**Background**

A rental firm supplies packing plants and press shops with handling cells for a season or a single contract. It needs a floor-mounted four-axis palletizing robot arm that lifts cases and blanks, keeps them level and sets them down on a pallet or in a press. Its units move from site to site, are set up by different crews, and get knocked and badly programmed. About 300 arms a year are wanted. This is a middle-priced product: purchase cost matters, but so does a unit standing idle.

**Goals**

- Carry 15 kg, gripper included, at a reach of 1538 mm from the vertical swing axis to the tool axis.
- Keep the tool face level in every pose.
- At 1200 mm from the swing axis, work with the tool face anywhere from 150 to 1100 mm above the floor.
- Swing through at least 280°, and turn the tool at least half a turn each way.
- Move the three arm axes at 130°/s or more and the tool at 300°/s or more.
- Return to a taught place within 0.5 mm.
- Survive being driven into its travel limits without a broken main structure.
- Let any motor be changed on site without taking the links apart.

**Constraints**

- Two-shift duty in a fenced indoor cell, with dust and dripping water: IP22.
- 220 V three-phase supply, no more than 5 kW; the control cabinet stands apart.
- Floor plates: four M16 anchors on a 340 mm square. The fixed base, without its connector, fits within 600 × 450 mm.
- Highest point in work below 2.0 m.
- Mass below 200 kg, liftable by a four-leg sling.
- Tool interface: ISO 9409-1-50-4-M6.

**Design reasoning**

**What the load asks**

1. **Load cases.** The payload weighs 15 × 9.81 = 147 N. Lifted at 1 g it loads the tool with about 300 N. Faults matter as much as work here, so each drive's full push against its stop is a second load case.

2. **Links.** The shoulder lies 165 mm ahead of the swing axis and 570 mm up. The lower arm is 650 mm, the forearm 615 mm, and the tool axis lies 111 mm beyond the wrist pivot: 1541 mm in all. The lower arm's range ends 5° above level, which costs 2.5 mm; with 108 mm at the wrist the arm would reach only 1535.5 mm. Near-equal links fold well and reach both a low pallet and a full stack.

**Keeping the load level without a fifth motor**

3. **Two parallelograms.** A motor at the wrist could hold the load level. It would add a drive like the tool's, about 3.5 kg, plus flexing leads, and a control fault could tip the load. Instead, a post on the turret, a rear rod, a bell crank and an upper rod hold the wrist. Opposite sides are equal, so the flange stays level by geometry. Right- and left-hand threads trim each rod.

4. **Crank angles.** The rear leg is 200 mm at 157°. Over the lower arm's range of 5° to 126° its rod keeps a lever of at least 200 × sin 28° = 94 mm. The front leg is 152 mm at 42°, so the upper rod folds flat with the forearm 42° above level. Work therefore ends at 25°, where the lever is 152 × sin 17° = 44 mm and a payload centred on the tool axis puts 300 × 111 / 44 = 760 N in the rod. With the wrist's own weight it is about 1 kN, estimated.

5. **Rods.** They are Ø18 C45 with bought M16 rod ends. With the lower arm right back, where the lever is 200 × sin 31° = 103 mm, the elbow drive's peak, pushed into the forearm's stop, puts 650 / 0.103 = 6.3 kN in the rear rod. It buckles at π² × 206000 × 5150 / 650² = 25 kN.

**Drives**

6. **Elbow motor on the elbow.** Placed at the shoulder, it would need another crank and rod. On the elbow, its 8 kg of motor and reducer costs the shoulder 8 × 9.81 × 0.65 = 51 N m. I accept that.

7. **Torque against need.** The wrist stays level, so the payload acts on the shoulder at the wrist pivot's distance.

| Axis | Holding need | Rated / peak | Speed |
|---|---|---|---|
| Turret | inertia only; payload 15 × 1.54² = 36 kg m² | 581 / 1743 N m | 149°/s |
| Shoulder | payload 15 × 9.81 × 1.263 = 186 N m; under 500 with links, estimated | 581 / 1743 N m | 149°/s |
| Elbow | payload 15 × 9.81 × 0.615 = 91 N m; under 160 with links, estimated | 259 / 650 N m | 178°/s |
| Tool | inertia only | 51 / 127 N m | 360°/s |

   Turret and shoulder each have a 1.8 kW motor and a 121:1 reducer; the elbow has 1 kW and 101:1, the tool 400 W and 50:1. All have brakes.

8. **Reducers.** Arm axes use cycloidal units. Both gears of the input stage are cut 0.08 mm thin, which gives 0.16 / 27 / 40 × 1538 = 0.23 mm at full reach. The light strain-wave unit suits the tool axis.

9. **Bolted outputs.** Twenty-four M8 screws hold the lower arm to its reducer. At 22 N m each clamps about 13.8 kN; with friction of 0.15 they carry 2.06 kN × (15 × 0.054 + 9 × 0.040) m = 2.4 kN m, above the peak. Nine at the elbow carry 0.76 kN m against 0.65.

**Getting the harness past the swing axis**

10. **Solid reducer, ring-shaped drum.** A hollow reducer would have to pass two Ø28 bundles and would differ from the shoulder's. Instead the bundles roll round the central column at radii of 117 and 163 mm. This makes the drum nearly 400 mm wide, which the floor plate allows.

11. **Upward from there.** One conduit runs to a box on the forearm, held clear of the crank by a stand-off. Separate plug blocks serve power and encoders. The wrist leads flex in one free loop between two clips. Air has its own tube.

**Surviving bad programming**

12. **Turret stop.** The lug meets its post at a lever of 224 mm, so the peak gives 1743 / 0.224 = 7.8 kN on a post of polyurethane cast round an Ø18 S355 pin. At most 43 mm above the collar, that is 335 N m; S355 this thick yields at 345 MPa, so the pin's plastic moment is 18³ / 6 × 345 = 335 N m. The drive's peak thus takes it to its limit, and a harder blow bends it to spare the iron. The elbow has a smaller one.

13. **Shoulder stops.** A striker cast on the lower arm lands on polyurethane bars carried by horns of the upright. The blow presses the bars onto the horns, so their screws don't carry it.

14. **Forearm stop.** A buffer meets a lug on the crank at 28°, 14° before the rod folds flat. The crank never tilts, so this one stop works in every shoulder pose. A sensor over a cam opens the stop circuit at the same angle, and at 88° below level.

**Making 300 a year**

Three hundred a year pays for patterns but hardly for die-casting tools.

- **Sand castings:** grey iron base; ductile iron turret, post and crank; A356 lower arm, forearm, wrist housing and elbow box, because they are carried. They need draft, cores with openings, and stock on machined seats.
- **Laser-cut sheet:** lids, brackets, pointer and lead post. The aluminium stop plate is also milled.
- **Turned steel:** pins, spacers, rods and tool flange; pinions are then hobbed and case-hardened.
- **Turned or milled aluminium:** bells between reducers and motors, harness outlet.
- **Cast polyurethane:** buffers on the two stop pins.
- **Die-cut EPDM:** gaskets.
- **FR4 circuit board:** feeds the encoders from the battery.
- **Bought:** motors, reducers, bearings, rod ends, buffer bars, sensor, connectors and screws.
- Cut edges of the large castings, stop plate, tool flange and base covers are deburred by hand before coating.

**Assembly and service**

1. Fit the turret drive, then the shoulder reducer, to the turret; lower it onto the base and screw the carrier from below.
2. Hang the lower arm on the shoulder. From here until the motors bring their brakes in step 5, slings or props hold each link that is hung.
3. Build forearm, elbow reducer, wrist and elbow box as one unit and hang it on the lower arm.
4. Fit sensor, forearm buffer, post, rods and crank; level the flange.
5. Slide in the elbow and shoulder motors with their pinions and screw them on; only then take the slings or props away.
6. Pull the harness, with the elbow box open; close the box, the base lid and the battery hatch.
7. Grease, and set each axis to zero with a Ø6 pin.

**Check against the brief**

| Target | Verdict |
|---|---|
| 15 kg | Holding torque within ratings by estimate; endurance in two-shift duty to be tested |
| 1538 mm reach | Met: range ends give 165 + 650 cos 5° + 615 cos 0.5° + 111 = 1538.5 mm |
| Level tool | Met in geometry: the paired sides are 200 and 650 mm, then 152 and 615 mm; tilt from rod-end play and flexing under load to be tested |
| 150 to 1100 mm height at 1200 mm | Met: 3 to 1292 mm |
| Swing, tool turn | Met: 330° against 280°, and 360° each way against 180° |
| Speeds | Met: 149, 149 and 178°/s against 130, and 360°/s against 300; cycle time to be tested |
| 0.5 mm repeatability | To be tested |
| Survives its limits | Missed for the falling forearm, which has sensor and brake but no buffer; other blows to be tested. Before release the crank needs a second buffered stop, at 88° below level; its size and room have to be worked out, and the rear rod's post and dowels checked, because the rod then pulls the post's head forward, nearly level, with up to 650 / 0.094 = 6.9 kN |
| Motor change | Met for shoulder and elbow, but the brake leaves with the motor and the link can fall. The service manual must therefore call for a sling or prop that holds the link wherever it stopped, before the motor's screws are loosened. The wrist needs its flange and reducer off, but no link. Turret to be tested: its motor goes in before the shoulder reducer, and may need that and the lower arm off. Before release its way out with both in place has to be worked out, and the turret casting changed if they block it |
| IP22 | To be tested; the turret's skirt overlaps the drum by 6 mm, and covers have gaskets |
| 5 kW | Motor ratings total 5.0 kW at the shafts, and losses come on top, so the separate cabinet must cap what its 220 V three-phase drives draw together; the cap has to be worked out, and supply draw to be tested |
| Base 600 × 450 mm | Met: about 500 × 400 mm |
| Below 2.0 m | Met: 1.67 m, at the wrist motor |
| Below 200 kg | To be weighed; estimated below 180 kg. Four M16 threads take eyes for the sling; they lie 130 mm up, below the centre of gravity, so the lower arm goes to its rear limit for the lift; leg lengths and the forearm's pose have to be worked out and a lift tested |
| Anchors, tool face | Met: 340 mm square; ISO pattern |
| Middle price | Not costed; castings and bought parts have to be priced for 300 a year before release |

The crank's second buffered stop, called for before release, is not in the model yet.

A full-speed blow on the forearm stop dents the crank's bearings, which are then renewed with the buffer. That leaves the arm idle, so it stays open: the buyer has yet to be asked whether this will do, and if not, the crank needs stronger bearings.

**Trade-offs I accept.** Bent stop pins are replaced, never straightened. Elbow and shoulder cannot each use their whole range alone, because the forearm's angle limits both. Rods and links have no guards, so the fence is essential.

design.py (build123d, millimetres) builds the pieces and their assembly, and ends with product, the parts list, where each made piece names the folder of its shop programs. Its other words: bodies: what moves as one, the first standing still; joins: how the copies of a body hold; joints: a tree, each at 0 in the pose drawn; stops: copies that meet at the end of a range; loops: pins that close a linkage; couples: gears, screws, belts and cables; cables: drawn only; order: each copy with the way it comes from, and how far; show: about six seconds of the product at work; stands: false if it is held, hung or bolted down; mounted: what a wall, door or bench holds; carries: the load of its use; yearly: how many are made in a year; spec: the ratings, loads, sizes and flows of such a product; drives: what moves each axis; tools: tool points with their payload; tolerances: datums, sizes and fits that matter, by piece. Part 1 of 5:

FILE: design.py
"""Four-axis palletizing robot arm, 15 kg payload, 1538 mm reach."""

import math
from functools import cache
from types import SimpleNamespace as Sizes

from build123d import *


def polar(radius, angle, about=(0, 0)):
    return about[0] + radius * math.cos(math.radians(angle)), about[1] + radius * math.sin(math.radians(angle))


def circle_of(count, radius, first=0):
    return [polar(radius, first + 360 * k / count) for k in range(count)]


# ---- Axes and links. Pairs are (x, z). A "depth" is measured from the arm's middle plane toward the rods' side (-y).
SHOULDER = (165, 570)
LOWER_ARM, LOWER_ANGLE = 650, 104.5
FOREARM, FORE_ANGLE = 615, 14
WRIST_REACH = 111
REAR_LEG, REAR_ANGLE = 200, 157
FRONT_LEG, FRONT_ANGLE = 152, 42
ELBOW = polar(LOWER_ARM, LOWER_ANGLE, SHOULDER)
WRIST = polar(FOREARM, FORE_ANGLE, ELBOW)
REAR_TIP, FRONT_TIP = polar(REAR_LEG, REAR_ANGLE), polar(FRONT_LEG, FRONT_ANGLE)
ANCHOR = polar(REAR_LEG, REAR_ANGLE, SHOULDER)
CRANK_REAR, CRANK_FRONT = polar(REAR_LEG, REAR_ANGLE, ELBOW), polar(FRONT_LEG, FRONT_ANGLE, ELBOW)
REAR_ROD_DEPTH, UPPER_ROD_DEPTH = 150, 100  # the rear rod passes over the lower arm while the front buffer gives
OUTPUT_DEPTH = 72  # output faces of the shoulder and elbow reducers
TURRET_OUTPUT = 159  # height of the turret reducer's output face

# ---- Shop standards
DRAFT, STOCK, LEAD = 1.5, 3, 0.5
PITCH = {3: 0.5, 4: 0.7, 5: 0.8, 6: 1, 8: 1.25, 10: 1.5, 12: 1.75, 16: 2, 20: 2.5, 24: 3}
TAP_DRILL = {3: 2.5, 4: 3.3, 5: 4.2, 6: 5, 8: 6.8, 10: 8.5, 12: 10.2, 16: 14, 20: 17.5, 24: 21}
CLEARANCE = {3: 3.4, 4: 4.5, 5: 5.5, 6: 6.6, 8: 9, 10: 11, 16: 18}
HEAD = {3: (5.5, 2.5), 4: (7, 3), 5: (8.5, 4), 6: (10, 5), 8: (13, 6), 10: (16, 8), 16: (24, 14)}  # ISO 4762: diameter, key
POINT, JIG_POINT, M4_COUNTERBORE = 140, 118, 7.5
GATE_FLAT = 0.7  # a gate on a round side is milled off this deep
DOWEL_PRESS, DOWEL_ROOM = 0.02, 0.5  # a dowel's interference, and how much deeper its blind hole is reamed
GASKET, GASKET_GAP = 2, 1.6  # flat rubber, free and squeezed
ZERO_PIN, ZERO_DEEP = 6, 10  # each axis is at its zero, as drawn, when a pin of this size goes into both of its holes or notches

# ---- Servo motors with brake and multi-turn encoder: standard 130, 80 and 60 flanges
MOTOR_130 = Sizes(frame=130, corner=168, flange=12, body=140, length=210, cap=84, pilot=110, spigot=5, circle=145, screw=8,
                  shaft=22, shaft_length=50, key=6, end_screw=6, rotor=62, stator=116, bearing=(25, 52, 15), power=70, signal=181)
MOTOR_80 = Sizes(frame=80, corner=106, flange=8, body=122, length=165, cap=76, pilot=70, spigot=3, circle=90, screw=6,
                 shaft=19, shaft_length=35, key=6, end_screw=6, rotor=40, stator=71, bearing=(20, 42, 12), power=84, signal=143)
MOTOR_60 = Sizes(frame=60, corner=80, flange=7, body=132, length=172, cap=58, pilot=50, spigot=3, circle=70, screw=5,
                 shaft=14, shaft_length=30, key=5, end_screw=5, rotor=28, stator=53, bearing=(15, 32, 9), power=88, signal=150)

# ---- Drives: two-stage cycloidal reducer, bell, pinion and motor on one axis; z runs from the output face to the motor
PINS, MODULE, PINION_TEETH, BACKLASH = 40, 1, 18, 0.08
LARGE = Sizes(motor=MOTOR_130, motor_face=141, flange_d=190, spigot_d=160, output_d=140, race_d=128, bore_d=150, nose=6, flange=(22, 46), tail=62,
              gear=(64, 72), planet_teeth=54, pin_circle=68, pin_d=6, throw=1.2, journal=22, post=(42, 26),
              case_holes=circle_of(16, 87.5, 11.25), case_screw=(8, 65), case_dowel=(8, 50, 12), motor_screw=(8, 25), output_dowels=[polar(54, a) for a in (-60, 60)],
              output_holes=[polar(r, c + a) for c in (0, 120, 240) for r, row in ((54, (-32, -16, 0, 16, 32)), (40, (-22, 0, 22))) for a in row],
              bell_flange=26, bell_room=144, bell_end=26, seal=(35, 47, 7), port=71.5, hub=(12, 54), hub_bevel=4, teeth=(68.5, 79), pinion_screw=(6, 45))
SMALL = Sizes(motor=MOTOR_80, motor_face=118, flange_d=145, spigot_d=124, output_d=105, race_d=96, bore_d=114, nose=6, flange=(18, 38), tail=52,
              gear=(54, 61), planet_teeth=45, pin_circle=52, pin_d=5, throw=0.9, journal=18, post=(32, 20),
              case_holes=circle_of(12, 67.5, 15), case_screw=(6, 55), case_dowel=(6, 40, 10), motor_screw=(6, 20), output_dowels=[polar(41, a) for a in (-40, 40)],
              output_holes=[polar(41, c + a) for c in (0, 120, 240) for a in (-22, 0, 22)],
              bell_flange=22, bell_room=113, bell_end=22, seal=(30, 42, 7), port=51, hub=(8, 40), hub_bevel=1, teeth=(56.5, 66), pinion_screw=(6, 45))
for drive in (LARGE, SMALL):
    drive.ratio = 1 + PINS * drive.planet_teeth / PINION_TEETH
    drive.crank_circle = MODULE * (PINION_TEETH + drive.planet_teeth) / 2
    drive.seat = drive.flange[1] + drive.bell_flange  # where the bell's flange meets its casting
    drive.bell_length = drive.motor_face - drive.flange[1]
    drive.motor_holes = circle_of(4, drive.motor.circle / 2, 45)
    drive.clocking = (math.hypot(*drive.case_holes[0]), 0)  # one dowel goes through casting, bell and case
    drive.dowel_way = drive.case_dowel[0] + 0.2  # its drilled hole in the bell
    drive.drain = polar(drive.crank_circle + 6, 180)  # the only opening in the carrier's face; a ring round it keeps the face and its screws dry
OUTPUT_SCREW, OUTPUT_THREAD, OUTPUT_PILOT = (8, 30), 15.5, 4
OUTPUT_DOWEL, DRAIN_PORT, DRAIN_RING = (8, 20, 9), 6, (12, 2)  # a dowel's sizes are its diameter, its length, and how deep it is pressed in
SLIP, BELL_SLIP = 0.03, 0.12  # play of a spigot in its H7 bore, and of a bell in its casting
DOWEL_PLAY, DOWEL_POSITION = 0.15, 0.07  # of a dowel in a reducer's output, which its spigot centres; of its hole in the casting, cut in one set-up with the register

# ---- Base
FOOT, FOOT_HIGH, FOOT_CORNER, FOOT_EDGE = 400, 38, 30, 16
ANCHOR_SQUARE, ANCHOR_SEAT = 340, (34, 36)
BASE_PARTING = 24
DRUM_R, DRUM_TOP, DRUM_WALL = (198.5, 194.5), 244, 8
FLOOR_TOP, COLUMN_R, COLUMN_WALL, COLUMN_TOP = 29, 81, 11, 18
FLOOR_UNDER = ((92, 3), (180, 15))  # radius and height of the floor's underside: it is thickest under the column, which it holds upright
BOX_BACK, BOX_HALF, BOX_TOP, BOX_WALL = -284, 126, 195, 8
BOX_MIDDLE, BOX_MOUTH, BOX_FRAME = (BASE_PARTING + BOX_TOP) / 2, (206, 126), 13
GUSSET_ANGLES = [c + a for c in (45, 135, 225, 315) for a in (-10, 10)]
EYE_Z, EYE_D, EYE_FACE, EYE_THREAD, EYE_BLEND = 130, 44, 194, 30, 4  # four lifting eyes DIN 580 M16 take a four-leg sling, with the lower arm at its rear limit
EYE_X = {-1: 77, 1: 125}  # on the near and the far side
BUFFER_X, BUFFER_SEAT, BUFFER_BOSS = -230, 197, (48, 37.5)  # width and depth of the boss under the stop pin
BOX_WINDOW, BOX_WINDOW_Z = (170, 120), BOX_MIDDLE - 10  # from the rear box into the drum
ZERO_PAD = (20, 212, 236)  # width, foot and top of the pad for the turret's zero mark, on the far side
EARTH, EARTH_SEAT = (-82, 60, -272), 26  # y, z and x of the earth screw
DRAINS, DRAIN_D = circle_of(6, 150), 6.8  # let condensation out of the drum
SIDE_DRAIN_ANGLE, SIDE_DRAIN_RUN, SIDE_DRAIN_DEPTH = 166, 38, 14  # the grease drain points at the hatch in the lid
LOOP_R, TRUNK_D = 140, 28  # two bundles lie side by side in the drum, this far out between them
TRUNK_CLIP, TRUNK_CLIP_ANGLE = (TRUNK_D + 0.6, TRUNK_D + 0.6, 23, 6), 150
TRUNK_SCREW = polar(LOOP_R, TRUNK_CLIP_ANGLE)
LID, LID_T = (246, 168), 4
LID_SCREWS = [(y, z) for y in (-113, 0, 113) for z in (-74, 0, 74) if y or z]
ANCHORS = [(a * ANCHOR_SQUARE / 2, b * ANCHOR_SQUARE / 2) for a in (-1, 1) for b in (-1, 1)]

# ---- Turret
PLATE_R, PLATE_Z, PLATE_WALL = 208, (238, 274), 9
HUB_R = 98
BOSS_R, BOSS_DEPTH = 103, (26, -46)
PILLAR_X, PILLAR_WALL = (84, 166), 11
LUG_TIP, LUG_WIDTH = 235, 70
BOSS_LUG, BOSS_LUG_ANGLE, BOSS_LUG_DEPTH = (97, 119, 42), 191, (-8, 30)  # from and to this radius, and so wide
SHOULDER_RANGE, SHOULDER_OVERRUN = (5, 126), 1.5  # the arm's angle above forward level, and how far past each end it meets a buffer
# The shoulder's stops: a striker on the arm's back meets a polyurethane bar on a horn of the upright. The front bar takes the 250 J of arm, payload, rotor and fall
# from full speed in 12 mm, at 45 kN; the rear one 110 J in 7 mm. The horns bear the blow; the reducer's teeth only stop the rotor
BUFFER_BAR = Sizes(inner=107, wide=26, long=110, plate=5, holes=[(0, -35), (0, 35)], counterbore=10)
SHOULDER_STOPS = [Sizes(way=1, at=-43, high=40, heel=(122, -80)),  # front: the way that the bar faces, the angle of its middle, its height, and the radius and angle at which its horn ends
                  Sizes(way=-1, at=125, high=25, heel=(100, 156))]  # rear; it lies behind the arm
HORN_R, HORN_TIP, HORN_DEPTH = 97, 10, (BOSS_DEPTH[1], 64)  # inner radius, thickness at the tip, and depths
TURRET_BUFFER = Sizes(d=32, high=56, stud=24, length=36, relief=20, core=18, key=10)
ELBOW_BUFFER = Sizes(d=30, high=50, stud=20, length=28, relief=16.5, core=15, key=8)
SHOULDER_ZERO = polar(104, 143)  # pin hole through the arm into the rear horn
PILLAR_WINDOWS, PILLAR_WINDOW = (325, 410), (52, 32)  # carry the pillar's core
WALL_DEPTH, WALL_BACK, WALL_TOP, WALL_PEAK = (72, 89), -123, 391, (48, 526)
COWL_R, COWL_X = (86, 97), 38
POST_SEAT = 92
POST_SCREWS = [(x, z) for x in (-76, -52) for z in (378, 358)]
POST_DOWELS, POST_DOWEL_D = [(-92, 368), (-30, 368)], 10
OUTLET, OUTLET_D, OUTLET_BORE = (-28, -148), 49, (55, 3.7)  # the counterbore is shallower than the bush's collar, which the half plates clamp
OUTLET_PLATE = (150, 84, 20)
OUTLET_SCREWS = [(a * 60, b * 14) for a in (-1, 1) for b in (-1, 1)]

# ---- Anchor post
POST_FOOT, POST_KNEE, POST_HEAD_R, POST_FACE = (-104, -18, 346), 430, 21, 120
BRACKET_SCREWS, BRACKET_SEAT = [(-74, 396), (-32, 396)], 118
POST_SCREW_SEAT = 110
POST_FLAT = (16.5, 36)  # a flat behind the rod's eye leaves the lower arm room for the rear buffer's stroke: its distance and the way it faces

# ---- Tie rods with M16 female rod ends (ISO 12240-4, series K)
BALL_WIDTH, BALL_D, EYE_WIDTH, EYE_OUTER, ROD_END_LENGTH = 21, 28.6, 15, 42, 64
ROD_D, ROD_THREAD, ROD_SCREWED, ROD_SPACER = 18, 44, 22, 3.5
SPACER_SEAT, ROD_SCREW_THREAD = (22, 4), 28.5  # each spacer sits in a counterbore
PIN_SEAT = BALL_WIDTH / 2 + ROD_SPACER  # from a rod's plane to the boss that carries its screw

# ---- Lower arm
ARM_R, ARM_WAIST_R = (92, 69), 2450
ARM_BACK, ARM_PARTING, ARM_WALL, ARM_RIM = OUTPUT_DEPTH - OUTPUT_PILOT, 84, 7, 12
ARM_CROWN = [(-110, 116, 0.5), (0, 121, 1), (150, 138, 6), (335, 141, 7), (520, 138, 6), (650, 122, 1), (740, 117, 0.5)]  # along, depth of the edges, ridge above them
ARM_FLOOR = 88
ARM_MOUTHS, ARM_FLOOR_R = (141, 538), (108, 92)
ARM_PAD, ARM_PAD_THREAD = 149, 11
SADDLE_AT, SADDLE_SPAN, CONDUIT_PLATE_AT = 177, 40, 505
ELBOW_BUFFER_AT, ELBOW_BUFFER_SEAT, ELBOW_BUFFER_BOSS = (LOWER_ARM - 135, -20), ARM_BACK + 2, (40, 100)  # width and top of its boss
STRIKER_R, STRIKER_HEEL = (86, 138), [(168, -66), (176, -12)]  # the striker stands on the arm's back; its heel spreads the blow into the flank and the rib
STRIKER_INSIDE = [(109.5, HORN_DEPTH[0]), (107.5, 30), (98, 59), (88, ARM_BACK)]  # radius and depth: it passes the upright's boss, and widens over the reducer's screws into the arm's solid floor
ARM_THROAT = (205, 87)  # behind the shoulder's mouth, up to here, the flanks are as thick as the rim and the floor is so deep: they join the striker to the rib
ARM_RAMP = 48  # over this length the throat's floor runs out into the back wall
ARM_LIP = 16  # the crown is so thick at both mouths, whose corners pass the arm's twist from the tube into the rims
ARM_LIP_RAMP = [(0, 116), (100, 141)]  # along this line each lip runs out into the crown: distance behind its mouth, and depth
ELBOW_ZERO, ELBOW_ZERO_BOSS = polar(81, -60), 8  # pin hole through the lower arm into a boss on the forearm's hub, in the forearm's frame
STUB_SEAT, STUB_FLANGE, STUB_PILOT = 96, (62, 8), (20, 4)
STUB_SCREWS = circle_of(4, 23.5, 45)

# ---- Forearm
FORE_HUB_R, FORE_HUB, FORE_WALL = 85, (-44, 56), 6
FORE_ROWS = [(50, 64, 43), (95, 55, 42), (230, 45.5, 39), (400, 36, 35), (FOREARM, 25, 29)]  # along, half height, half width
FORE_TIP_R, FORE_TIP_HALF = 28, 30
FORE_WINDOWS, FORE_WINDOW_W = [(113, 226), (295, 396), (466, 534)], 30
FORE_PAD, FORE_PAD_HALF = 80, 54
TIE_MOUNTS = [(150, 57), (355, 45), (544, 38)]  # along, height of the seat
MARK_PAD = (76, 95, -9, 23, 56)

# ---- Stop plate, under the elbow box. Its tongue holds a sensor over a cam on the bell crank's hub: past either of the forearm's limits the cam ends, and the stop circuit opens.
# At the cam's upper end a buffer on the tongue meets a lug on the crank, and holds the forearm short of the upper rod's dead centre in every pose of the shoulder
FORE_RANGE, FORE_OVERRUN = (-85, 25), 3  # the forearm's angle above level, and how far past each end the cam reaches
FORE_STOP = FORE_RANGE[1] + FORE_OVERRUN
STOP_T = 20
STOP_TONGUE = Sizes(thin=6, root=3, waist=(-36, -90),  # the upper rod passes over its thin neck, and the rod's nut behind its waist
                    head=123, end=160, front=36)  # the depths of its thick head, and that head's front corner
FORE_BAR = Sizes(wide=25, long=50, high=45, plate=8, holes=[(0, -5)], counterbore=10,
                 seat=-20, depth=148.5, middle=5, play=0.3)  # on the head's rear edge, in line with the neck; a step keeps it from turning
STOP_SCREWS = [(x, depth) for depth in (44, -10) for x in (-42, 42)]
SENSOR = Sizes(d=12, long=50, depth=144, gap=2, nut=(17, 4), clip=(0, -84))  # the clip keeps its lead under the upper rod
CAM_R = 44

# ---- Bell crank
CRANK_DEPTH, CRANK_HALF, CRANK_HUB_R, CRANK_HUB, CRANK_TIP_R, CRANK_TIP_FACES = 174, 11, 35, (130, 194), 17, (205, 193)
CRANK_BEARING, CRANK_BEARINGS = (25, 47, 12), (134, 180)  # 6005-2RS
CRANK_CAP_SCREWS = circle_of(4, 29, 45)
CRANK_LUG = [(0, 59), (0, 121), (-32, 121), (-32, 103), (-5, 59)]  # behind the rear leg; from the buffer's face, along and above the forearm at its stop
CRANK_LUG_BACK, CRANK_LUG_SLOPE, CRANK_LUG_R = 138, 20, 3  # its depth at that face, how it falls away from the lower arm, and its corners' and root's radius

# ---- Wrist; heights from its pivot
WRIST_R, WRIST_HALF, WRIST_BODY, WRIST_WALL = 60, 55, (-20, 22), 12
EAR_R, EAR_GAP = 24, 32
WRIST_BEARING, WRIST_STACK = (25, 42, 13), (-26, 22)  # 3905, double row; the depths between which both lie
RETAINER, RETAINER_SCREWS, CLAMP_GAP = (37, 3), circle_of(4, 24.4, 45), 0.3  # clamps the outer rings, which stand so far proud of the forearm
SLEEVE_D = 31  # slides in the near ear, so that the pin clamps the inner rings against the far one
WRIST_CAP, WRIST_CAP_EDGE = (48, 6), 1.5
WAVE = Sizes(flange_d=116, flange=11, body_d=99, body=21, spigot_d=90, spigot=10, output_d=74, ratio=50,
             holes=circle_of(10, 53.5, 18), output_holes=circle_of(8, 25, 22.5), clocking=(-25, 0), dowel=(5, 16, 10))
WRIST_MOTOR_HOLES = circle_of(4, MOTOR_60.circle / 2, 45)
TOOL = Sizes(d=86, thick=12, step=(75, 3), face_d=63, face=6, recess=(31.5, 6), holes=circle_of(4, 25, 45), dowel=(25, 0), register=2)  # ISO 9409-1-50-4-M6
TOOL_SEAT = WRIST_BODY[0] - WAVE.flange - WAVE.body - 3
TOOL_FACE = TOOL_SEAT + TOOL.register - TOOL.thick - TOOL.step[1] - TOOL.face
POINTER_SEAT, POINTER_SCREWS, FLANGE_ZERO = 59, (-5, -14), TOOL_SEAT + TOOL.register - TOOL.thick / 2  # the fourth axis's zero pointer: x from the axis, and heights
LEAD_POST_T, LEAD_POST_SCREWS, LEAD_POST_CLIP = 3, [(WRIST_REACH, 2), (WRIST_REACH, 16)], (WRIST_REACH + 12, 102)  # on the far side; it holds the wrist's end of the leads' loop
CONDUIT_D = 28

UP = (Align.CENTER, Align.CENTER, Align.MIN)
CUT = Mode.SUBTRACT


# ---- Features that many pieces share
def turned(profile):
    """The solid that a closed (radius, z) profile sweeps about z."""
    return Solid.revolve(Face(Wire.make_polygon([(r, 0, z) for r, z in profile])), 360, Axis.Z)


def drill_point(d, angle=POINT):
    return d / 2 / math.tan(math.radians(angle / 2))


def drill_depth(size, depth):
    """How far the tap drill's full diameter goes for a blind thread."""
    return depth + 3 * PITCH[size]


def tapped(size, depth, angle=POINT):
    """A blind tapped hole, its mouth at the origin."""
    core, end = TAP_DRILL[size] / 2, drill_depth(size, depth)
    return turned([(0, 0), (size / 2, 0), (size / 2, -depth), (core, -depth), (core, -end), (0, -end - drill_point(2 * core, angle))])


def drilled(d, depth, angle=POINT):
    """A blind drilled hole, its mouth at the origin."""
    return turned([(0, 0), (d / 2, 0), (d / 2, -depth), (0, -depth - drill_point(d, angle))])


def bored(d, depth, lead=LEAD, above=0):
    """A flat-bottomed bore with a lead-in, its mouth at the origin."""
    mouth = [(d / 2 + lead, above), (d / 2 + lead, 0)] if above else [(d / 2 + lead, 0)]
    return turned([(0, above), *mouth, *([(d / 2, -lead)] if lead else []), (d / 2, -depth), (0, -depth)])


def reamed(d, depth):
    """A blind hole for a dowel that goes in so deep, its mouth at the origin."""
    end, core = depth + DOWEL_ROOM, round(d - 0.2, 1) / 2
    return turned([(0, 0), (d / 2, 0), (d / 2, -end), (core, -end), (core, -end - 1.5), (0, -end - 1.5 - drill_point(2 * core))])


def dowel_seat(sizes):
    d, _, deep = sizes
    return reamed(d - DOWEL_PRESS, deep)


def rod_seat():
    """The counterbore for a rod's spacer, and the thread for its screw."""
    return disc(SPACER_SEAT[0] / 2, 0, -SPACER_SEAT[1]) + tapped(16, ROD_SCREW_THREAD)


def turn_by(point, angle):
    return polar(math.hypot(*point), math.degrees(math.atan2(point[1], point[0])) + angle)


def cut_at(plane, points, cutter):
    """Takes the cutter out of the part in hand at each point of the plane."""
    with Locations(*(plane.location * Pos(*p) for p in points)):
        add(cutter, mode=CUT)


def mill_gate(plane):
    """Takes off what stands above the plane."""
    split(bisect_by=plane, keep=Keep.BOTTOM)


def level(z, down=False):
    return Plane((0, 0, z), x_dir=(1, 0, 0), z_dir=(0, 0, -1 if down else 1))


def from_below(points):
    return [(x, -y) for x, y in points]


def drafted(outline, parting, up, down, angle=DRAFT):
    """A flat outline drawn both ways from the parting."""
    face = outline.faces()[0]
    face = face if face.normal_at().Z > 0 else -face
    halves = [Solid.extrude_taper(face, (0, 0, up), angle)] if up else []
    halves += [Solid.extrude_taper(face, (0, 0, down), angle).mirror(Plane.XY)] if down else []
    return (halves[0].fuse(*halves[1:]) if halves[1:] else halves[0]).moved(Pos(0, 0, parting))


def disc(r, z0, z1, at=(0, 0)):
    return Solid.make_cylinder(r, abs(z1 - z0), Plane((*at, min(z0, z1))))


def pad(r, root, top, at=(0, 0), angle=3):
    """A round boss of radius r at its top, which widens toward its root."""
    wide = r + abs(top - root) * math.tan(math.radians(angle))
    return turned([(0, root), (wide, root), (r, top), (0, top)]).moved(Pos(*at))


def edges_at(shape, z):
    return [e for e in shape.edges() if abs(e.bounding_box().min.Z - z) < 0.01 and abs(e.bounding_box().max.Z - z) < 0.01]


# ---- Base
def floor_under(point):
    """The height of the floor's underside at a point."""
    (r0, z0), (r1, z1) = FLOOR_UNDER
    return z0 + (z1 - z0) * (math.hypot(*point) - r0) / (r1 - r0)


@cache
def base_outside():
    """The base as its pattern shapes it."""
    with BuildPart() as outside:
        with BuildSketch(mode=Mode.PRIVATE) as foot:
            RectangleRounded(FOOT, FOOT, FOOT_CORNER)
        add(drafted(foot.sketch, BASE_PARTING, FOOT_HIGH - BASE_PARTING, BASE_PARTING + STOCK))
        fillet(edges_at(outside.part, -STOCK), FOOT_EDGE)
        fillet(edges_at(outside.part, FOOT_HIGH), 3)
        add(turned([(0, FOOT_HIGH - 2), (DRUM_R[0], FOOT_HIGH - 2), (DRUM_R[1], DRUM_TOP), (0, DRUM_TOP)]))
        with BuildPart() as box:
            with BuildSketch(mode=Mode.PRIVATE) as plan, Locations((BOX_BACK - 2 * STOCK, 0)):
                RectangleRounded(170, 2 * BOX_HALF + 3, 6, align=(Align.MIN, Align.CENTER))
            add(drafted(plan.sketch, BASE_PARTING, BOX_TOP - BASE_PARTING, 0, 1.05))
            fillet(edges_at(box.part, BOX_TOP), 2.5)
        add(pad(20, BOX_TOP - 2, BUFFER_SEAT + 2, (BUFFER_X, 0)))
        with BuildPart(mode=Mode.PRIVATE) as gusset:
            for z, length, width, corner in ((FOOT_HIGH - 1, 44, 18, 6), (FOOT_HIGH + 46, 9, 10, 4)):
                with BuildSketch(level(z)), Locations((DRUM_R[0] - 7, 0)):
                    RectangleRounded(length, width, corner, align=(Align.MIN, Align.CENTER))
            loft()
        with Locations(*(Rot(0, 0, a) for a in GUSSET_ANGLES)):
            add(gusset.part)
        add(turned([(0, -STOCK), (186, -STOCK), (184, FLOOR_UNDER[1][1] - 3), FLOOR_UNDER[1], FLOOR_UNDER[0], (0, FLOOR_UNDER[0][1])]), mode=CUT)
    return outside.part


@cache
def base_room():
    """The ring-shaped room for the harness loop, and the inside of the rear box."""
    wall = [r - DRUM_WALL for r in DRUM_R]
    top = TURRET_OUTPUT + OUTPUT_PILOT
    with BuildPart() as room:
        add(turned([(0, top), (COLUMN_R - 4, top), (COLUMN_R, FLOOR_TOP + 8), (COLUMN_R + 8, FLOOR_TOP), (wall[0] - 5, FLOOR_TOP), (wall[0], FLOOR_TOP + 5), (wall[1], DRUM_TOP), (0, DRUM_TOP)]))
        with BuildPart():
            with BuildSketch(Plane.YZ.offset(BOX_BACK + BOX_FRAME)), Locations((0, BOX_MIDDLE)):
                RectangleRounded(2 * (BOX_HALF - BOX_WALL - 1), BOX_TOP - BASE_PARTING - 2 * BOX_WALL, 6)
            extrude(amount=130)
            add(disc(DRUM_R[0], 0, DRUM_TOP), mode=CUT)
            with BuildSketch(level(BUFFER_SEAT)), Locations((BUFFER_X - BUFFER_BOSS[0] / 2, 0)):
                SlotOverall(2 * BUFFER_BOSS[0], BUFFER_BOSS[0], align=(Align.MIN, Align.CENTER))
            extrude(amount=-BUFFER_BOSS[1], mode=CUT)
            with BuildSketch(Plane.YZ.offset(BOX_BACK - 3 * STOCK)), Locations((0, BOX_MIDDLE)):
                RectangleRounded(*BOX_MOUTH, 12)
            extrude(amount=BOX_FRAME + 4 * STOCK)
            with BuildSketch(Plane.YZ.offset(-215)), Locations((0, BOX_WINDOW_Z)):
                RectangleRounded(*BOX_WINDOW, 20)
            extrude(amount=60)
            with BuildSketch(Plane.YZ.offset(EARTH[2] - 2)), Locations((EARTH[0], EARTH[1] - 14)):
                RectangleRounded(24, 52, 10)
            extrude(amount=20, mode=CUT)
        with BuildSketch(Plane.XZ.offset(EYE_FACE)), Locations(*eyes_on(-1)):
            Circle(16)
        extrude(amount=-EYE_THREAD - 14, mode=CUT)
    return room.part


def column_room():
    """The hollow through which the turret reducer's screws are reached."""
    inner, seat, under = COLUMN_R - COLUMN_WALL, TURRET_OUTPUT - COLUMN_TOP - 2, FLOOR_UNDER[0][1]
    return turned([(0, under), (inner + 4, under), (inner, under + 4), (inner - 3, seat - 3), (inner - 6, seat), (0, seat)])


def flank(side, away):
    """A plane so far out on the near (-1) or the far side (1); its y points up."""
    return Plane((0, side * away, 0), x_dir=(-side, 0, 0), z_dir=(0, side, 0))


def eyes_on(side):
    return [(-EYE_X[side], EYE_Z), (EYE_X[side], EYE_Z)]


@cache
def side_bosses():
    """The lifting eyes' bosses and the zero mark's pad, which side cores shape."""
    wide, foot, top = ZERO_PAD
    with BuildPart() as bosses:
        for side in EYE_X:
            with Locations(flank(side, 0)):
                add([pad(EYE_D / 2, EYE_FACE - 70, EYE_FACE + 2, eye, 2) for eye in eyes_on(side)])
        with BuildSketch(flank(1, DRUM_R[1] - 2)), Locations((0, foot)):
            RectangleRounded(wide, top - foot, 3, align=(Align.CENTER, Align.MIN))
        extrude(amount=PLATE_R - GATE_FLAT - DRUM_R[1] + 2, taper=3)
    return list(bosses.solids())


@cache
def base_shell():
    """The outside with its bosses, which blend into the drum."""
    with BuildPart() as shell:
        add(base_outside())
        add(side_bosses())
        fillet([e for e in shell.edges(Select.NEW) if abs(e.center().Z - EYE_Z) < EYE_D], EYE_BLEND)
    return shell.part


@cache
def base_casting():
    with BuildPart() as casting:
        add(base_shell())
        add([base_room(), column_room()], mode=CUT)
    return casting.part


TURRET_ZERO = (0, PLATE_R - GATE_FLAT)
BOX_FACE = Plane((BOX_BACK, 0, BOX_MIDDLE), x_dir=(0, -1, 0), z_dir=(-1, 0, 0))
SIDE_DRAIN_FACE = Plane((*polar(SIDE_DRAIN_RUN, SIDE_DRAIN_ANGLE, LARGE.drain), TURRET_OUTPUT - COLUMN_TOP / 2), x_dir=(0, 0, 1), z_dir=(*polar(1, SIDE_DRAIN_ANGLE), 0))
EARTH_ON_FACE = (-EARTH[0], EARTH[1] - BOX_MIDDLE)


def make_base():
    with BuildPart() as base:
        add(base_casting())
        split(bisect_by=Plane.XY, keep=Keep.TOP)
        split(bisect_by=BOX_FACE, keep=Keep.BOTTOM)
        cut_at(level(ANCHOR_SEAT[1]), ANCHORS, disc(ANCHOR_SEAT[0] / 2, 0, 6) + disc(CLEARANCE[16] / 2, 0, -FOOT_HIGH))
        # seat of the turret reducer's carrier, screwed from below
        cut_at(level(TURRET_OUTPUT + OUTPUT_PILOT), [(0, 0)], bored(LARGE.output_d, OUTPUT_PILOT))
        cut_at(level(TURRET_OUTPUT - COLUMN_TOP), LARGE.output_holes, disc(9, 0, -3) + disc(CLEARANCE[8] / 2, 0, COLUMN_TOP + 1))
        cut_at(level(TURRET_OUTPUT), [LARGE.drain], drilled(TAP_DRILL[8], COLUMN_TOP / 2 + 3))
        cut_at(level(TURRET_OUTPUT), LARGE.output_dowels, dowel_seat(OUTPUT_DOWEL))
        cut_at(SIDE_DRAIN_FACE, [(0, 0)], disc(4, 0, -SIDE_DRAIN_DEPTH) + drilled(TAP_DRILL[8], SIDE_DRAIN_RUN + 5, JIG_POINT))
        cut_at(level(0), DRAINS, disc(DRAIN_D / 2, 0, FLOOR_TOP))
        cut_at(level(0), [TRUNK_SCREW], disc(3, 0, FLOOR_TOP))
        cut_at(level(BUFFER_SEAT), [(BUFFER_X, 0)], disc(23, 0, 3) + disc(TURRET_BUFFER.stud / 2, 0, -BUFFER_BOSS[1]))
        cut_at(level(ZERO_PAD[2]), [TURRET_ZERO], disc(ZERO_PIN / 2, 1, -ZERO_DEEP))
        for side in EYE_X:
            cut_at(flank(side, EYE_FACE), eyes_on(side), disc(EYE_D / 2 + 1, 0, 3) + tapped(16, EYE_THREAD))
        cut_at(BOX_FACE, LID_SCREWS, disc(2.5, 0, -BOX_FRAME - 0.5))
        cut_at(BOX_FACE.offset(BOX_BACK - EARTH[2]), [EARTH_ON_FACE], disc(EARTH_SEAT / 2, 0, 3) + tapped(5, 10))
    return base.part


# ---- Turret
TURRET_SEAT = TURRET_OUTPUT + LARGE.seat
SHOULDER_SEAT = OUTPUT_DEPTH - LARGE.seat
TRUNK_SEAT = PLATE_Z[0] + 8
BAR_R = BUFFER_BAR.inner + BUFFER_BAR.wide / 2
HORN_FACES = [Plane.XZ.location * Pos(*SHOULDER) * Rot(0, 0, s.at) * Pos(BAR_R, -s.way * s.high / 2, sum(HORN_DEPTH) / 2) * Rot(s.way * (DRAFT - 90), 0, 0) for s in SHOULDER_STOPS]  # they lean as the striker's faces do
BAR_THREAD = 12
HORN_ZERO = (SHOULDER[0] + SHOULDER_ZERO[0], SHOULDER[1] + SHOULDER_ZERO[1])
OUTLET_HOLES = [(OUTLET[0] + x, OUTLET[1] + y) for x, y in OUTLET_SCREWS]
PILOT_LENGTH = 20


@cache
def turret_plate():
    """The plate with its skirt, hub, ribs and stop lug."""
    low, top = PLATE_Z
    under = top - PLATE_WALL
    with BuildPart() as plate:
        with BuildSketch(Plane.XZ) as section:
            Polygon((0, top), (PLATE_R, top), (PLATE_R - 0.8, low), (PLATE_R - 7.5, low), (PLATE_R - 9, under), (HUB_R + 1, under),
                    (HUB_R, TURRET_SEAT - STOCK), (0, TURRET_SEAT - STOCK), align=None)
            fillet([v for v in section.vertices() if abs(v.Y - under) < 0.01], 4)
        revolve()
        with BuildSketch(mode=Mode.PRIVATE) as lug, Locations((PLATE_R - 6, 0)):
            RectangleRounded(LUG_TIP - PLATE_R + 6, LUG_WIDTH, 3, align=(Align.MIN, Align.CENTER))
        add(drafted(lug.sketch, top - 7, 0, top - 7 - low))
        with BuildSketch(mode=Mode.PRIVATE) as rib, Locations((HUB_R - 4, 0)):
            Rectangle(PLATE_R - HUB_R, 9, align=(Align.MIN, Align.CENTER))
        with Locations(*(Rot(0, 0, a) for a in (-15, 20, 70, 110, TRUNK_CLIP_ANGLE, 185, 225, 305))):
            add(drafted(rib.sketch, under + 1, 0, 17, 3))
        add(pad(9, under + 1, TRUNK_SEAT, TRUNK_SCREW))  # carries the harness loop's upper clip
    return plate.part


def horn(stop, face):
    """Stands behind a buffer bar, from the boss's far face to the arm's back."""
    foot, outer, seat = HORN_R - 10, BUFFER_BAR.inner + BUFFER_BAR.wide, stop.high / 2
    corners = [turn_by((r, stop.way * t), stop.at) for r, t in ((foot, 2 - seat), (outer, 2 - seat), (outer, -seat - HORN_TIP))] + [polar(*stop.heel), polar(foot, stop.heel[1])]
    with BuildPart() as part:
        with BuildSketch(Plane.XZ.offset(HORN_DEPTH[0]).shift_origin((SHOULDER[0], -HORN_DEPTH[0], SHOULDER[1]))) as section:
            Polygon(*corners[::-stop.way], align=None)
            fillet([v for v in section.vertices() if any(math.dist((v.X, v.Y), corner) < 0.01 for corner in corners[2:4])], 4)
            Circle(HORN_R, mode=CUT)
        extrude(amount=HORN_DEPTH[1] - HORN_DEPTH[0])
        split(bisect_by=Plane(face), keep=Keep.BOTTOM)
    return part.part


@cache
def turret_casting():
    top = PLATE_Z[1]
    near, far = BOSS_DEPTH
    with BuildPart() as casting:
        add(turret_plate())
        with BuildPart():  # wall for the anchor post, and the cowl that joins it to the pillar round the turret motor
            with BuildSketch(level(top - 2)):
                Circle(COWL_R[1])
                Circle(COWL_R[0], mode=CUT)
                with Locations((COWL_X, -WALL_DEPTH[1])):
                    Rectangle(COWL_R[1], WALL_DEPTH[1] - near + 6, align=Align.MIN, mode=Mode.INTERSECT)
                with Locations((WALL_BACK, -WALL_DEPTH[1])):
                    Rectangle(COWL_X + 12 - WALL_BACK, WALL_DEPTH[1] - WALL_DEPTH[0], align=Align.MIN)
                with BuildSketch(mode=CUT):
                    with Locations((COWL_X, 0)):
                        Rectangle(COWL_R[1], 3 * COWL_R[1], align=(Align.MIN, Align.CENTER))
                    Circle(COWL_R[1], mode=CUT)
            extrude(amount=WALL_PEAK[1] - top + 2)
            with BuildSketch(Plane.XZ) as wall:
                Polygon((WALL_BACK, top - 2), (PILLAR_X[1], top - 2), (PILLAR_X[1], WALL_PEAK[1]), WALL_PEAK, (-5, WALL_TOP), (WALL_BACK, WALL_TOP), align=None)
                fillet([v for v in wall.vertices() if v.Y > top and v.X < WALL_PEAK[0] + 1], 5)
                with Locations((WALL_BACK + 29, top + 40)):
                    RectangleRounded(34, 58, 13, mode=CUT)
            extrude(amount=100, mode=Mode.INTERSECT)
            with BuildPart(mode=CUT):  # the cowl leans in toward its peak
                with Locations((0, 0, WALL_TOP)):
                    Box(120, 120, 150, align=(Align.MIN, Align.MAX, Align.MIN))
                add(pad(COWL_R[1] - 9, WALL_TOP - 5, WALL_TOP + 155, (7, 0), 2.5), mode=CUT)
        with BuildSketch(Plane.XZ.offset(near)), Locations(SHOULDER):
            Circle(BOSS_R + 2)
        extrude(amount=80, mode=CUT)
        with BuildPart() as upright:  # pillar and shoulder boss; the pillar is a closed box, against the twist of the turret drive
            with BuildSketch(Plane.XZ.offset(near)) as side:
                with Locations((PILLAR_X[0], top - 2)):
                    Rectangle(PILLAR_X[1] - PILLAR_X[0], SHOULDER[1] - top, align=Align.MIN)
                with Locations(SHOULDER):
                    Circle(BOSS_R)
                fillet([v for v in side.vertices() if abs(v.X - PILLAR_X[1]) < 0.01 and v.Y > top], 75)
            extrude(amount=far - near)
            front = [e for e in upright.edges() if abs(e.center().Y + near) < 0.01 and top < e.center().Z]
            fillet(front, 5)
            with BuildSketch(Plane.XZ.offset(near - PILLAR_WALL)) as pocket:
                with Locations((PILLAR_X[0] + PILLAR_WALL, top)):
                    Rectangle(PILLAR_X[1] - PILLAR_X[0] - 2 * PILLAR_WALL, SHOULDER[1] - top - 60, align=Align.MIN)
                with Locations(SHOULDER):
                    Circle(BOSS_R - 2, mode=CUT)
                fillet(pocket.vertices(), 8)
            extrude(amount=far - near + 2 * PILLAR_WALL, mode=CUT)
            with BuildSketch(Plane.XZ.offset(far)), Locations(*((sum(PILLAR_X) / 2, z) for z in PILLAR_WINDOWS)):
                SlotOverall(*PILLAR_WINDOW, rotation=90)
            extrude(amount=PILLAR_WALL + 1, mode=CUT)
        for x in (PILLAR_X[0], PILLAR_X[1] - PILLAR_WALL):
            with BuildSketch(Plane.YZ.offset(x)):
                Polygon((-far - 2, top - 2), (-far + 62, top - 2), (-far + 62, top + 4), (-far - 2, top + 160), align=None)
            extrude(amount=PILLAR_WALL)
        inner, outer, wide = BOSS_LUG
        with BuildSketch(Plane.XZ.offset(BOSS_LUG_DEPTH[0])), Locations(Pos(*polar(inner, BOSS_LUG_ANGLE, SHOULDER)) * Rot(0, 0, BOSS_LUG_ANGLE)):
            RectangleRounded(outer - inner, wide, 3, align=(Align.MIN, Align.CENTER))
        extrude(amount=BOSS_LUG_DEPTH[1] - BOSS_LUG_DEPTH[0])
        add([horn(*pair) for pair in zip(SHOULDER_STOPS, HORN_FACES)])
        with BuildSketch(Plane.XZ.offset(WALL_DEPTH[1] - 1)), Locations((POST_FOOT[0], POST_FOOT[2] + 1)):
            RectangleRounded(POST_FOOT[1] - POST_FOOT[0], WALL_TOP - POST_FOOT[2] - 3, 4, align=Align.MIN)
        extrude(amount=POST_SEAT + 2 - WALL_DEPTH[1] + 1)
        # cored bores for the two bells, with stock where they are located
        bell = LARGE.spigot_d / 2
        add(turned([(0, -10), (bell - STOCK, -10), (bell - STOCK, PILOT_LENGTH - 3), (bell + 2, PILOT_LENGTH + 2), (bell + 2, LARGE.bell_length - LARGE.bell_flange + 2), (bell - 12, 85), (0, 85)]).moved(Pos(0, 0, TURRET_SEAT)), mode=CUT)
        with Locations(Plane.XZ.location * Pos(*SHOULDER, SHOULDER_SEAT)):
            add(turned([(0, 40), (bell + 14.5, 40), (bell + 14.5, STOCK), (bell - STOCK, STOCK), (bell - STOCK, 3 - PILOT_LENGTH), (bell + 2, -PILOT_LENGTH - 2), (bell + 2, -60), (0, -60)]), mode=CUT)
        fillet([e for e in edges_at(casting.part, top) if e.center().Y < -20 and math.hypot(e.center().X, e.center().Y) > COWL_R[0] + 2.5], 4)
    return casting.part


def make_turret():
    with BuildPart() as turret:
        add(turret_casting())
        mill_gate(Plane.XZ.offset(GATE_FLAT - PLATE_R).reverse())
        under = level(TURRET_SEAT, down=True)
        cut_at(under, [(0, 0)], disc(HUB_R + 2, 0, STOCK + 1) + bored(LARGE.spigot_d, PILOT_LENGTH + 1))
        cut_at(under, LARGE.case_holes, tapped(8, 17))
        cut_at(under, [LARGE.clocking], dowel_seat(LARGE.case_dowel))
        cut_at(level(PLATE_Z[0]), [TURRET_ZERO], disc(ZERO_PIN / 2, 0, ZERO_DEEP))
        shoulder = Plane.XZ.offset(SHOULDER_SEAT).shift_origin((SHOULDER[0], -SHOULDER_SEAT, SHOULDER[1]))
        cut_at(shoulder, [(0, 0)], disc(LARGE.flange_d / 2 + 1, 0, BOSS_DEPTH[0] + 1) + bored(LARGE.spigot_d, PILOT_LENGTH + 1))
        cut_at(shoulder, LARGE.case_holes, tapped(8, 17))
        cut_at(shoulder, [turn_by(LARGE.clocking, 90)], dowel_seat(LARGE.case_dowel))
        cut_at(Plane.XZ.offset(HORN_DEPTH[1]), [HORN_ZERO], reamed(ZERO_PIN, ZERO_DEEP))
        for face in HORN_FACES:
            cut_at(Plane(face), BUFFER_BAR.holes, tapped(5, BAR_THREAD, JIG_POINT))
        cut_at(level(TRUNK_SEAT, down=True), from_below([TRUNK_SCREW]), tapped(6, 11))
        with BuildSketch(Plane.XZ.offset(POST_SEAT)), Locations((POST_FOOT[0] - 1, POST_FOOT[2])):
            Rectangle(POST_FOOT[1] - POST_FOOT[0] + 2, WALL_TOP - POST_FOOT[2], align=Align.MIN)
        extrude(amount=STOCK, mode=CUT)
        through = WALL_DEPTH[0] - POST_SEAT - 1
        cut_at(Plane.XZ.offset(POST_SEAT), POST_SCREWS, disc(4, 0, through))
        cut_at(Plane.XZ.offset(POST_SEAT), POST_DOWELS, disc((POST_DOWEL_D - DOWEL_PRESS) / 2, 0, through))
        cut_at(level(PLATE_Z[1]), [OUTLET], disc(OUTLET_BORE[0] / 2, 0, -OUTLET_BORE[1]) + disc(OUTLET_D / 2, 0, -PLATE_WALL))
        cut_at(level(PLATE_Z[1]), OUTLET_HOLES, disc(3, 0, -PLATE_WALL))
    return turret.part

# ---- Anchor post; x and y are the product's x and z, z is the depth
POST_EYE_SEAT = REAR_ROD_DEPTH - PIN_SEAT


@cache
def post_casting():
    back, front, foot = POST_FOOT
    root = POST_SEAT - 2
    with BuildPart() as casting:
        with BuildSketch(mode=Mode.PRIVATE) as outline:
            Polygon((back, foot), (front, foot), (front, POST_KNEE), polar(POST_HEAD_R, -8, ANCHOR), polar(POST_HEAD_R, 166, ANCHOR), (back, WALL_TOP), align=None)
            fillet([v for v in outline.vertices() if v.Y < POST_KNEE + 1], 6)
            with Locations(ANCHOR):
                Circle(POST_HEAD_R + 0.5)
            with Locations(Pos(*polar(*POST_FLAT, ANCHOR)) * Rot(0, 0, POST_FLAT[1])):
                Rectangle(POST_HEAD_R, 2 * POST_HEAD_R, align=(Align.MIN, Align.CENTER), mode=CUT)
        add(drafted(outline.sketch, root, POST_FACE - root, 0, 2))
        with BuildSketch(Plane((back + 12, POST_KNEE, POST_FACE - 16), x_dir=(0.97, -0.245, 0), z_dir=(0.245, 0.97, 0))):  # bevel along the rear edge
            Polygon((-6, 4), (30, -20), (-6, -20), align=None)
        extrude(amount=190, mode=CUT)
        with BuildSketch(level(POST_FACE + 1)) as groove:
            Polygon((front - 35, POST_KNEE + 3), (front - 7, POST_KNEE + 3), (ANCHOR[0] + 11, ANCHOR[1] - 30), (ANCHOR[0] - 1, ANCHOR[1] - 28), align=None)
            fillet(groove.vertices(), 4.5)
        extrude(amount=-15, taper=6, mode=CUT)
        add(pad(POST_FLAT[0] - 2, POST_FACE - 1, POST_EYE_SEAT + 2, ANCHOR, angle=2))
    return casting.part


def make_anchor_post():
    with BuildPart() as post:
        add(post_casting())
        mill_gate(Plane.XZ.offset(-POST_FOOT[2] - GATE_FLAT))
        split(bisect_by=level(POST_SEAT), keep=Keep.TOP)
        cut_at(level(POST_EYE_SEAT), [ANCHOR], disc(POST_HEAD_R, 0, 3) + disc(SPACER_SEAT[0] / 2, 0, -SPACER_SEAT[1]) + disc(8, 0, POST_SEAT - POST_EYE_SEAT))
        cut_at(level(POST_SCREW_SEAT), POST_SCREWS, disc(7.5, 0, 12) + disc(CLEARANCE[8] / 2, 0, POST_SEAT - POST_SCREW_SEAT))
        cut_at(level(POST_SEAT), POST_DOWELS, disc(POST_DOWEL_D / 2, 0, POST_FACE + 1 - POST_SEAT))
        with BuildSketch(level(BRACKET_SEAT)), Locations((POST_FOOT[0] - 5, BRACKET_SCREWS[0][1] - 9)):
            Rectangle(POST_FOOT[1] - POST_FOOT[0] + 10, 24, align=Align.MIN)
        extrude(amount=3, mode=CUT)
        cut_at(level(BRACKET_SEAT), BRACKET_SCREWS, tapped(5, 10))
    return post.part


# ---- Lower arm; x runs from the shoulder to the elbow, z is the depth
ARM_PADS = [(x, y) for x in (SADDLE_AT, CONDUIT_PLATE_AT) for y in (-SADDLE_SPAN / 2, SADDLE_SPAN / 2)]
ARM_ZEROS = [turn_by(SHOULDER_ZERO, -LOWER_ANGLE), tuple(Vector(LOWER_ARM, 0) + Vector(turn_by(ELBOW_ZERO, FORE_ANGLE - LOWER_ANGLE)))[:2]]  # pin holes of shoulder and elbow
ARM_NOTCH = polar(ARM_R[1], FORE_ANGLE - LOWER_ANGLE, (LOWER_ARM, 0))  # brings the elbow near its zero by eye, with the slot in the forearm's pad
ARM_ENDS = ((LARGE, 0, 73), (SMALL, LOWER_ARM, 52))  # reducer, its place, radius of the machined floor


def arm_outline(inset):
    """The two bosses and the waist that is tangent to both."""
    a, b = ARM_WAIST_R + ARM_R[0], ARM_WAIST_R + ARM_R[1]
    x = (a * a - b * b + LOWER_ARM ** 2) / (2 * LOWER_ARM)
    y = math.sqrt(a * a - x * x)
    p = polar(ARM_R[0] - inset, math.degrees(math.atan2(y, x)))
    q = polar(ARM_R[1] - inset, math.degrees(math.atan2(y, x - LOWER_ARM)), (LOWER_ARM, 0))
    waist = y - ARM_WAIST_R - inset
    with BuildSketch(mode=Mode.PRIVATE) as outline:
        with BuildLine():
            ThreePointArc(p, (inset - ARM_R[0], 0), (p[0], -p[1]))
            ThreePointArc((p[0], -p[1]), (x, -waist), (q[0], -q[1]))
            ThreePointArc((q[0], -q[1]), (LOWER_ARM + ARM_R[1] - inset, 0), q)
            ThreePointArc(q, (x, waist), p)
        make_face()
    return outline.sketch


def arm_crown(inset):
    """All that lies under the arm's outer face, which rises to a soft ridge."""
    sections = []
    for x, edge, ridge in ARM_CROWN:
        crest = Edge.make_spline([Vector(x, y, edge - inset + ridge * rise) for y, rise in ((-110, -0.9), (-58, 0), (-14, 0.85), (0, 1), (14, 0.85), (58, 0), (110, -0.9))], parameters=[0, 52, 96, 110, 124, 168, 220])
        sections.append(Wire([crest, *Wire.make_polygon([crest @ 1, (x, 110, 40), (x, -110, 40), crest @ 0], close=False).edges()]))
    return Solid.make_loft(sections)


@cache
def striker():
    """Each side lies flat on its buffer bar as the arm meets that stop."""
    inner, outer = STRIKER_R
    lean, sides = (ARM_PARTING - sum(HORN_DEPTH) / 2) * math.tan(math.radians(DRAFT)), []
    for stop, end in zip(SHOULDER_STOPS, SHOULDER_RANGE):
        lift = stop.high / 2 - lean
        sides.append([turn_by((r, stop.way * lift), stop.at - end + stop.way * SHOULDER_OVERRUN) for r in (math.sqrt(inner ** 2 - lift ** 2), outer)])
    front, rear = sides
    with BuildPart() as part:
        with BuildSketch(mode=Mode.PRIVATE) as outline:
            with BuildLine():
                RadiusArc(rear[0], front[0], inner)
                Polyline(*front, *STRIKER_HEEL, *rear[::-1])
            make_face()
            fillet([v for v in outline.vertices() if math.hypot(v.X, v.Y) > inner + 1], 6)
        add(drafted(outline.sketch, ARM_PARTING, 0, ARM_PARTING - HORN_DEPTH[0]))
        add(turned([(0, HORN_DEPTH[0]), *STRIKER_INSIDE, (0, ARM_BACK)]), mode=CUT)
        way = sum(math.degrees(math.atan2(y, x)) for x, y in (front[1], rear[1])) / 2
        heel = math.hypot(*STRIKER_HEEL[0]) - outer
        split(bisect_by=Plane((*polar(outer, way), HORN_DEPTH[0]), z_dir=(*polar(ARM_BACK - HORN_DEPTH[0], way), -heel)), keep=Keep.BOTTOM)
    return part.part


@cache
def arm_outside():
    with BuildPart() as outside:
        add(drafted(arm_outline(0), ARM_PARTING, 80, ARM_PARTING - ARM_BACK))
        add(arm_crown(0), mode=Mode.INTERSECT)
        fillet([e for e in outside.edges() if e.bounding_box().min.Z > ARM_PARTING + 10], 7)
        fillet(edges_at(outside.part, ARM_BACK), 5)
        with Locations(*ARM_PADS):
            add(pad(7, ARM_PAD - 9, ARM_PAD + 2, angle=15))
        add(striker())
    return outside.part


def arm_pocket(end, inset=ARM_RIM):
    """The outline of the open pocket at the shoulder (0) or elbow (1)."""
    with BuildSketch(mode=Mode.PRIVATE) as pocket:
        add(arm_outline(inset))
        with Locations((ARM_MOUTHS[end], 0)):
            Rectangle(300, 300, align=(Align.MIN if end else Align.MAX, Align.CENTER), mode=Mode.INTERSECT)
        fillet([v for v in pocket.vertices() if abs(v.X - ARM_MOUTHS[end]) < 0.01], 10)
    return pocket.sketch


@cache
def arm_room():
    """The hollow, and the pockets into which it opens."""
    with BuildPart() as room:
        with BuildSketch(level(ARM_BACK + ARM_WALL)):
            add(arm_outline(ARM_WALL + 1.5))
            with Locations((ARM_THROAT[0], 0)):
                Rectangle(LOWER_ARM - 60 - ARM_THROAT[0], 300, align=(Align.MIN, Align.CENTER), mode=Mode.INTERSECT)
            with Locations((LOWER_ARM, 0)):
                Circle(ARM_FLOOR_R[1], mode=CUT)
        extrude(amount=90)
        with BuildSketch(Plane.XZ):
            Polygon(ARM_THROAT, (ARM_THROAT[0], ARM_BACK + ARM_WALL), (ARM_THROAT[0] + ARM_RAMP, ARM_BACK + ARM_WALL), align=None)
        extrude(amount=ARM_R[0], both=True, mode=CUT)
        with BuildSketch(level(ARM_THROAT[1])):
            add(arm_outline(ARM_RIM))
            Rectangle(ARM_THROAT[0], 300, align=(Align.MIN, Align.CENTER), mode=Mode.INTERSECT)
            Circle(ARM_FLOOR_R[0], mode=CUT)
        extrude(amount=80)
        add(arm_crown(ARM_WALL + 1), mode=Mode.INTERSECT)
        with BuildPart(mode=CUT):  # lips of the two mouths
            with BuildSketch(Plane.XZ):
                for axis, mouth, inward in zip((0, LOWER_ARM), ARM_MOUTHS, (1, -1)):
                    foot, top = [(mouth + inward * behind, depth) for behind, depth in ARM_LIP_RAMP]
                    Polygon(*[(axis, foot[1]), foot, top, (axis, top[1])][::inward], align=None)
            extrude(amount=ARM_R[0], both=True)
            add(arm_crown(ARM_LIP), mode=CUT)
        for end in (0, 1):
            extrude(arm_pocket(end).moved(Pos(0, 0, ARM_FLOOR + 2)), amount=75, dir=(0, 0, 1))
        with BuildSketch(Plane.XZ):  # rib in the shoulder's mouth
            Polygon((ARM_FLOOR_R[0] - 4, ARM_BACK), (SADDLE_AT + 25, ARM_BACK), (SADDLE_AT + 25, ARM_PAD), (ARM_MOUTHS[0] + 1, ARM_PAD - 9), (ARM_FLOOR_R[0] - 4, ARM_FLOOR + 1), align=None)
        extrude(amount=8, both=True, mode=CUT)
        add(pad(STUB_FLANGE[0] / 2, ARM_FLOOR, STUB_SEAT + 2, (LOWER_ARM, 0), angle=2), mode=CUT)
        with BuildSketch(level(ARM_BACK)), Locations((ELBOW_BUFFER_AT[0], ELBOW_BUFFER_AT[1] - ELBOW_BUFFER_BOSS[0] / 2)):  # the stop pin's boss runs into the flank
            SlotCenterToCenter(ELBOW_BUFFER_BOSS[0], ELBOW_BUFFER_BOSS[0], rotation=90)
        extrude(amount=ELBOW_BUFFER_BOSS[1] - ARM_BACK, mode=CUT)
    return room.part


@cache
def arm_casting():
    with BuildPart() as casting:
        add(arm_outside())
        add(arm_room(), mode=CUT)
    return casting.part


def make_lower_arm():
    with BuildPart() as arm:
        add(arm_casting())
        mill_gate(Plane.YZ.offset(GATE_FLAT - ARM_R[0]).reverse())
        for (drive, x, floor_r), boss in zip(ARM_ENDS, (0, STUB_FLANGE[0] / 2 + 1)):
            cut_at(level(ARM_BACK, down=True), [(x, 0)], bored(drive.output_d, OUTPUT_PILOT))
            floor = Plane((x, 0, ARM_FLOOR))
            with BuildSketch(floor):
                Circle(floor_r)
                if boss:
                    Circle(boss, mode=CUT)
            extrude(amount=3, mode=CUT)
            cut_at(floor, drive.output_holes, disc(CLEARANCE[8] / 2, 0, ARM_BACK - ARM_FLOOR))
            cut_at(floor, [drive.drain], disc(4, 0, ARM_BACK - ARM_FLOOR))
            cut_at(Plane((x, 0, OUTPUT_DEPTH), x_dir=(1, 0, 0), z_dir=(0, 0, -1)), drive.output_dowels, dowel_seat(OUTPUT_DOWEL))
        stub = Plane((LOWER_ARM, 0, STUB_SEAT))
        cut_at(stub, [(0, 0)], disc(STUB_FLANGE[0] / 2 + 1, 0, 3) + bored(STUB_PILOT[0], STUB_PILOT[1] + 1))
        cut_at(stub, STUB_SCREWS, tapped(6, 13))
        cut_at(level(ARM_PAD), ARM_PADS, disc(9, 0, 3) + tapped(4, ARM_PAD_THREAD))
        cut_at(level(ELBOW_BUFFER_SEAT), [ELBOW_BUFFER_AT], disc(ELBOW_BUFFER.d / 2 + 2, 0, -3) + disc(ELBOW_BUFFER.stud / 2, 0, ELBOW_BUFFER_BOSS[1] - ELBOW_BUFFER_SEAT))
        back = level(ARM_BACK, down=True)
        cut_at(back, from_below(ARM_ZEROS), disc(ZERO_PIN / 2, 0, ARM_BACK - ARM_FLOOR - 2))
        cut_at(back, from_below([ARM_NOTCH]), disc(ZERO_PIN / 2, 0, -ZERO_DEEP - 5))
    return arm.part


# ---- Forearm; x runs from the elbow to the wrist pivot, z is the depth
ELBOW_SEAT = OUTPUT_DEPTH - SMALL.seat
FORE_BORE = WRIST_BEARING[1]
FORE_TIP_FACE = WRIST_STACK[1] - CLAMP_GAP


def fore_height(x):
    """Half the beam's height at x."""
    (x0, h0, _), (x1, h1, _) = next(pair for pair in zip(FORE_ROWS, FORE_ROWS[1:]) if x <= pair[1][0])
    return h0 + (h1 - h0) * (x - x0) / (x1 - x0)


def fore_beam(rows, inset):
    sections = []
    for x, high, wide in rows:
        high, wide = high - inset, wide - inset
        lean = wide * math.tan(math.radians(DRAFT))
        corners = [(0, high), (wide, high - lean), (wide, lean - high), (0, -high), (-wide, lean - high), (-wide, high - lean)]
        section = Face(Wire.make_polygon([(x, y, z) for z, y in corners]))
        sections.append(section.fillet_2d(4 if inset else 7, [v for v in section.vertices() if abs(v.Z) > 1]).outer_wire())
    return Solid.make_loft(sections)


FORE_LOFT = [FORE_ROWS[0], (70, 58.5, 42.5), FORE_ROWS[1], *((x, fore_height(x), FORE_ROWS[1][2] + (FORE_ROWS[4][2] - FORE_ROWS[1][2]) * (x - FORE_ROWS[1][0]) / (FOREARM - FORE_ROWS[1][0])) for x in (140, 230, 320, 420, 520)), FORE_ROWS[4]]


@cache
def fore_outside():
    far, near = FORE_HUB
    with BuildPart() as outside:
        with BuildSketch(mode=Mode.PRIVATE) as hub:
            Circle(FORE_HUB_R + 1)
            with Locations((0, FORE_PAD + 3.5)):
                Rectangle(2 * FORE_PAD_HALF, FORE_PAD, align=(Align.CENTER, Align.MIN), mode=CUT)
            RectangleRounded(2 * FORE_PAD_HALF, FORE_PAD + 3.5, 4, align=(Align.CENTER, Align.MIN))
        add(drafted(hub.sketch, 0, near, -far))
        add(fore_beam(FORE_LOFT, 0))
        with BuildSketch(mode=Mode.PRIVATE) as tip, Locations((FOREARM, 0)):
            Circle(FORE_TIP_R + 0.5)
        add(drafted(tip.sketch, 0, FORE_TIP_HALF + 2, FORE_TIP_HALF + 2))
        for x, seat in TIE_MOUNTS:
            with BuildSketch(mode=Mode.PRIVATE) as mount, Locations((x, seat + 2)):
                RectangleRounded(17, 16, 2, align=(Align.CENTER, Align.MAX))
            add(drafted(mount.sketch, 0, 16, 16, 3))
        with BuildSketch(mode=Mode.PRIVATE) as boss, Locations(ELBOW_ZERO):
            Circle(ELBOW_ZERO_BOSS + 1.5)
        add(drafted(boss.sketch, 0, near, 0))
        x0, x1, y0, y1, face = MARK_PAD  # pad of the elbow's sight mark, with two spare threads
        with BuildSketch(mode=Mode.PRIVATE) as mark, Locations((x0, y0)):
            RectangleRounded(x1 - x0 + 2, y1 - y0 + 2, 4, align=Align.MIN)
        add(drafted(mark.sketch, face - 18, 17, 0, 4))
        with BuildPart(mode=CUT):  # long flute in the far side
            for z, grow in ((-44, 5), (-32, 0)):
                with BuildSketch(Plane((0, 0, z), x_dir=(1, 0, 0.025), z_dir=(-0.025, 0, 1)).offset(-9.2)):
                    with BuildLine():
                        ThreePointArc((125, 26 + grow), (99 - grow, 0), (125, -26 - grow))
                        Line((125, -26 - grow), (500, -9 - grow))
                        ThreePointArc((500, -9 - grow), (509 + grow, 0), (500, 9 + grow))
                        Line((500, 9 + grow), (125, 26 + grow))
                    make_face()
            loft()
    return outside.part


@cache
def fore_room():
    """The beam's hollow, with the three windows that carry its core."""
    rows = [(x, fore_height(x), 42 - (x - 95) / 40 - 1.5) for x in (96, 230, 400, 560)]
    with BuildPart() as room:
        add(fore_beam(rows, FORE_WALL).moved(Pos(0, 0, 1.5)))
        for x0, x1 in FORE_WINDOWS:
            with BuildSketch(Plane.XZ.offset(10)), Locations(((x0 + x1) / 2, 0)):
                SlotOverall(x1 - x0, FORE_WINDOW_W)
            extrude(amount=52)
    return room.part
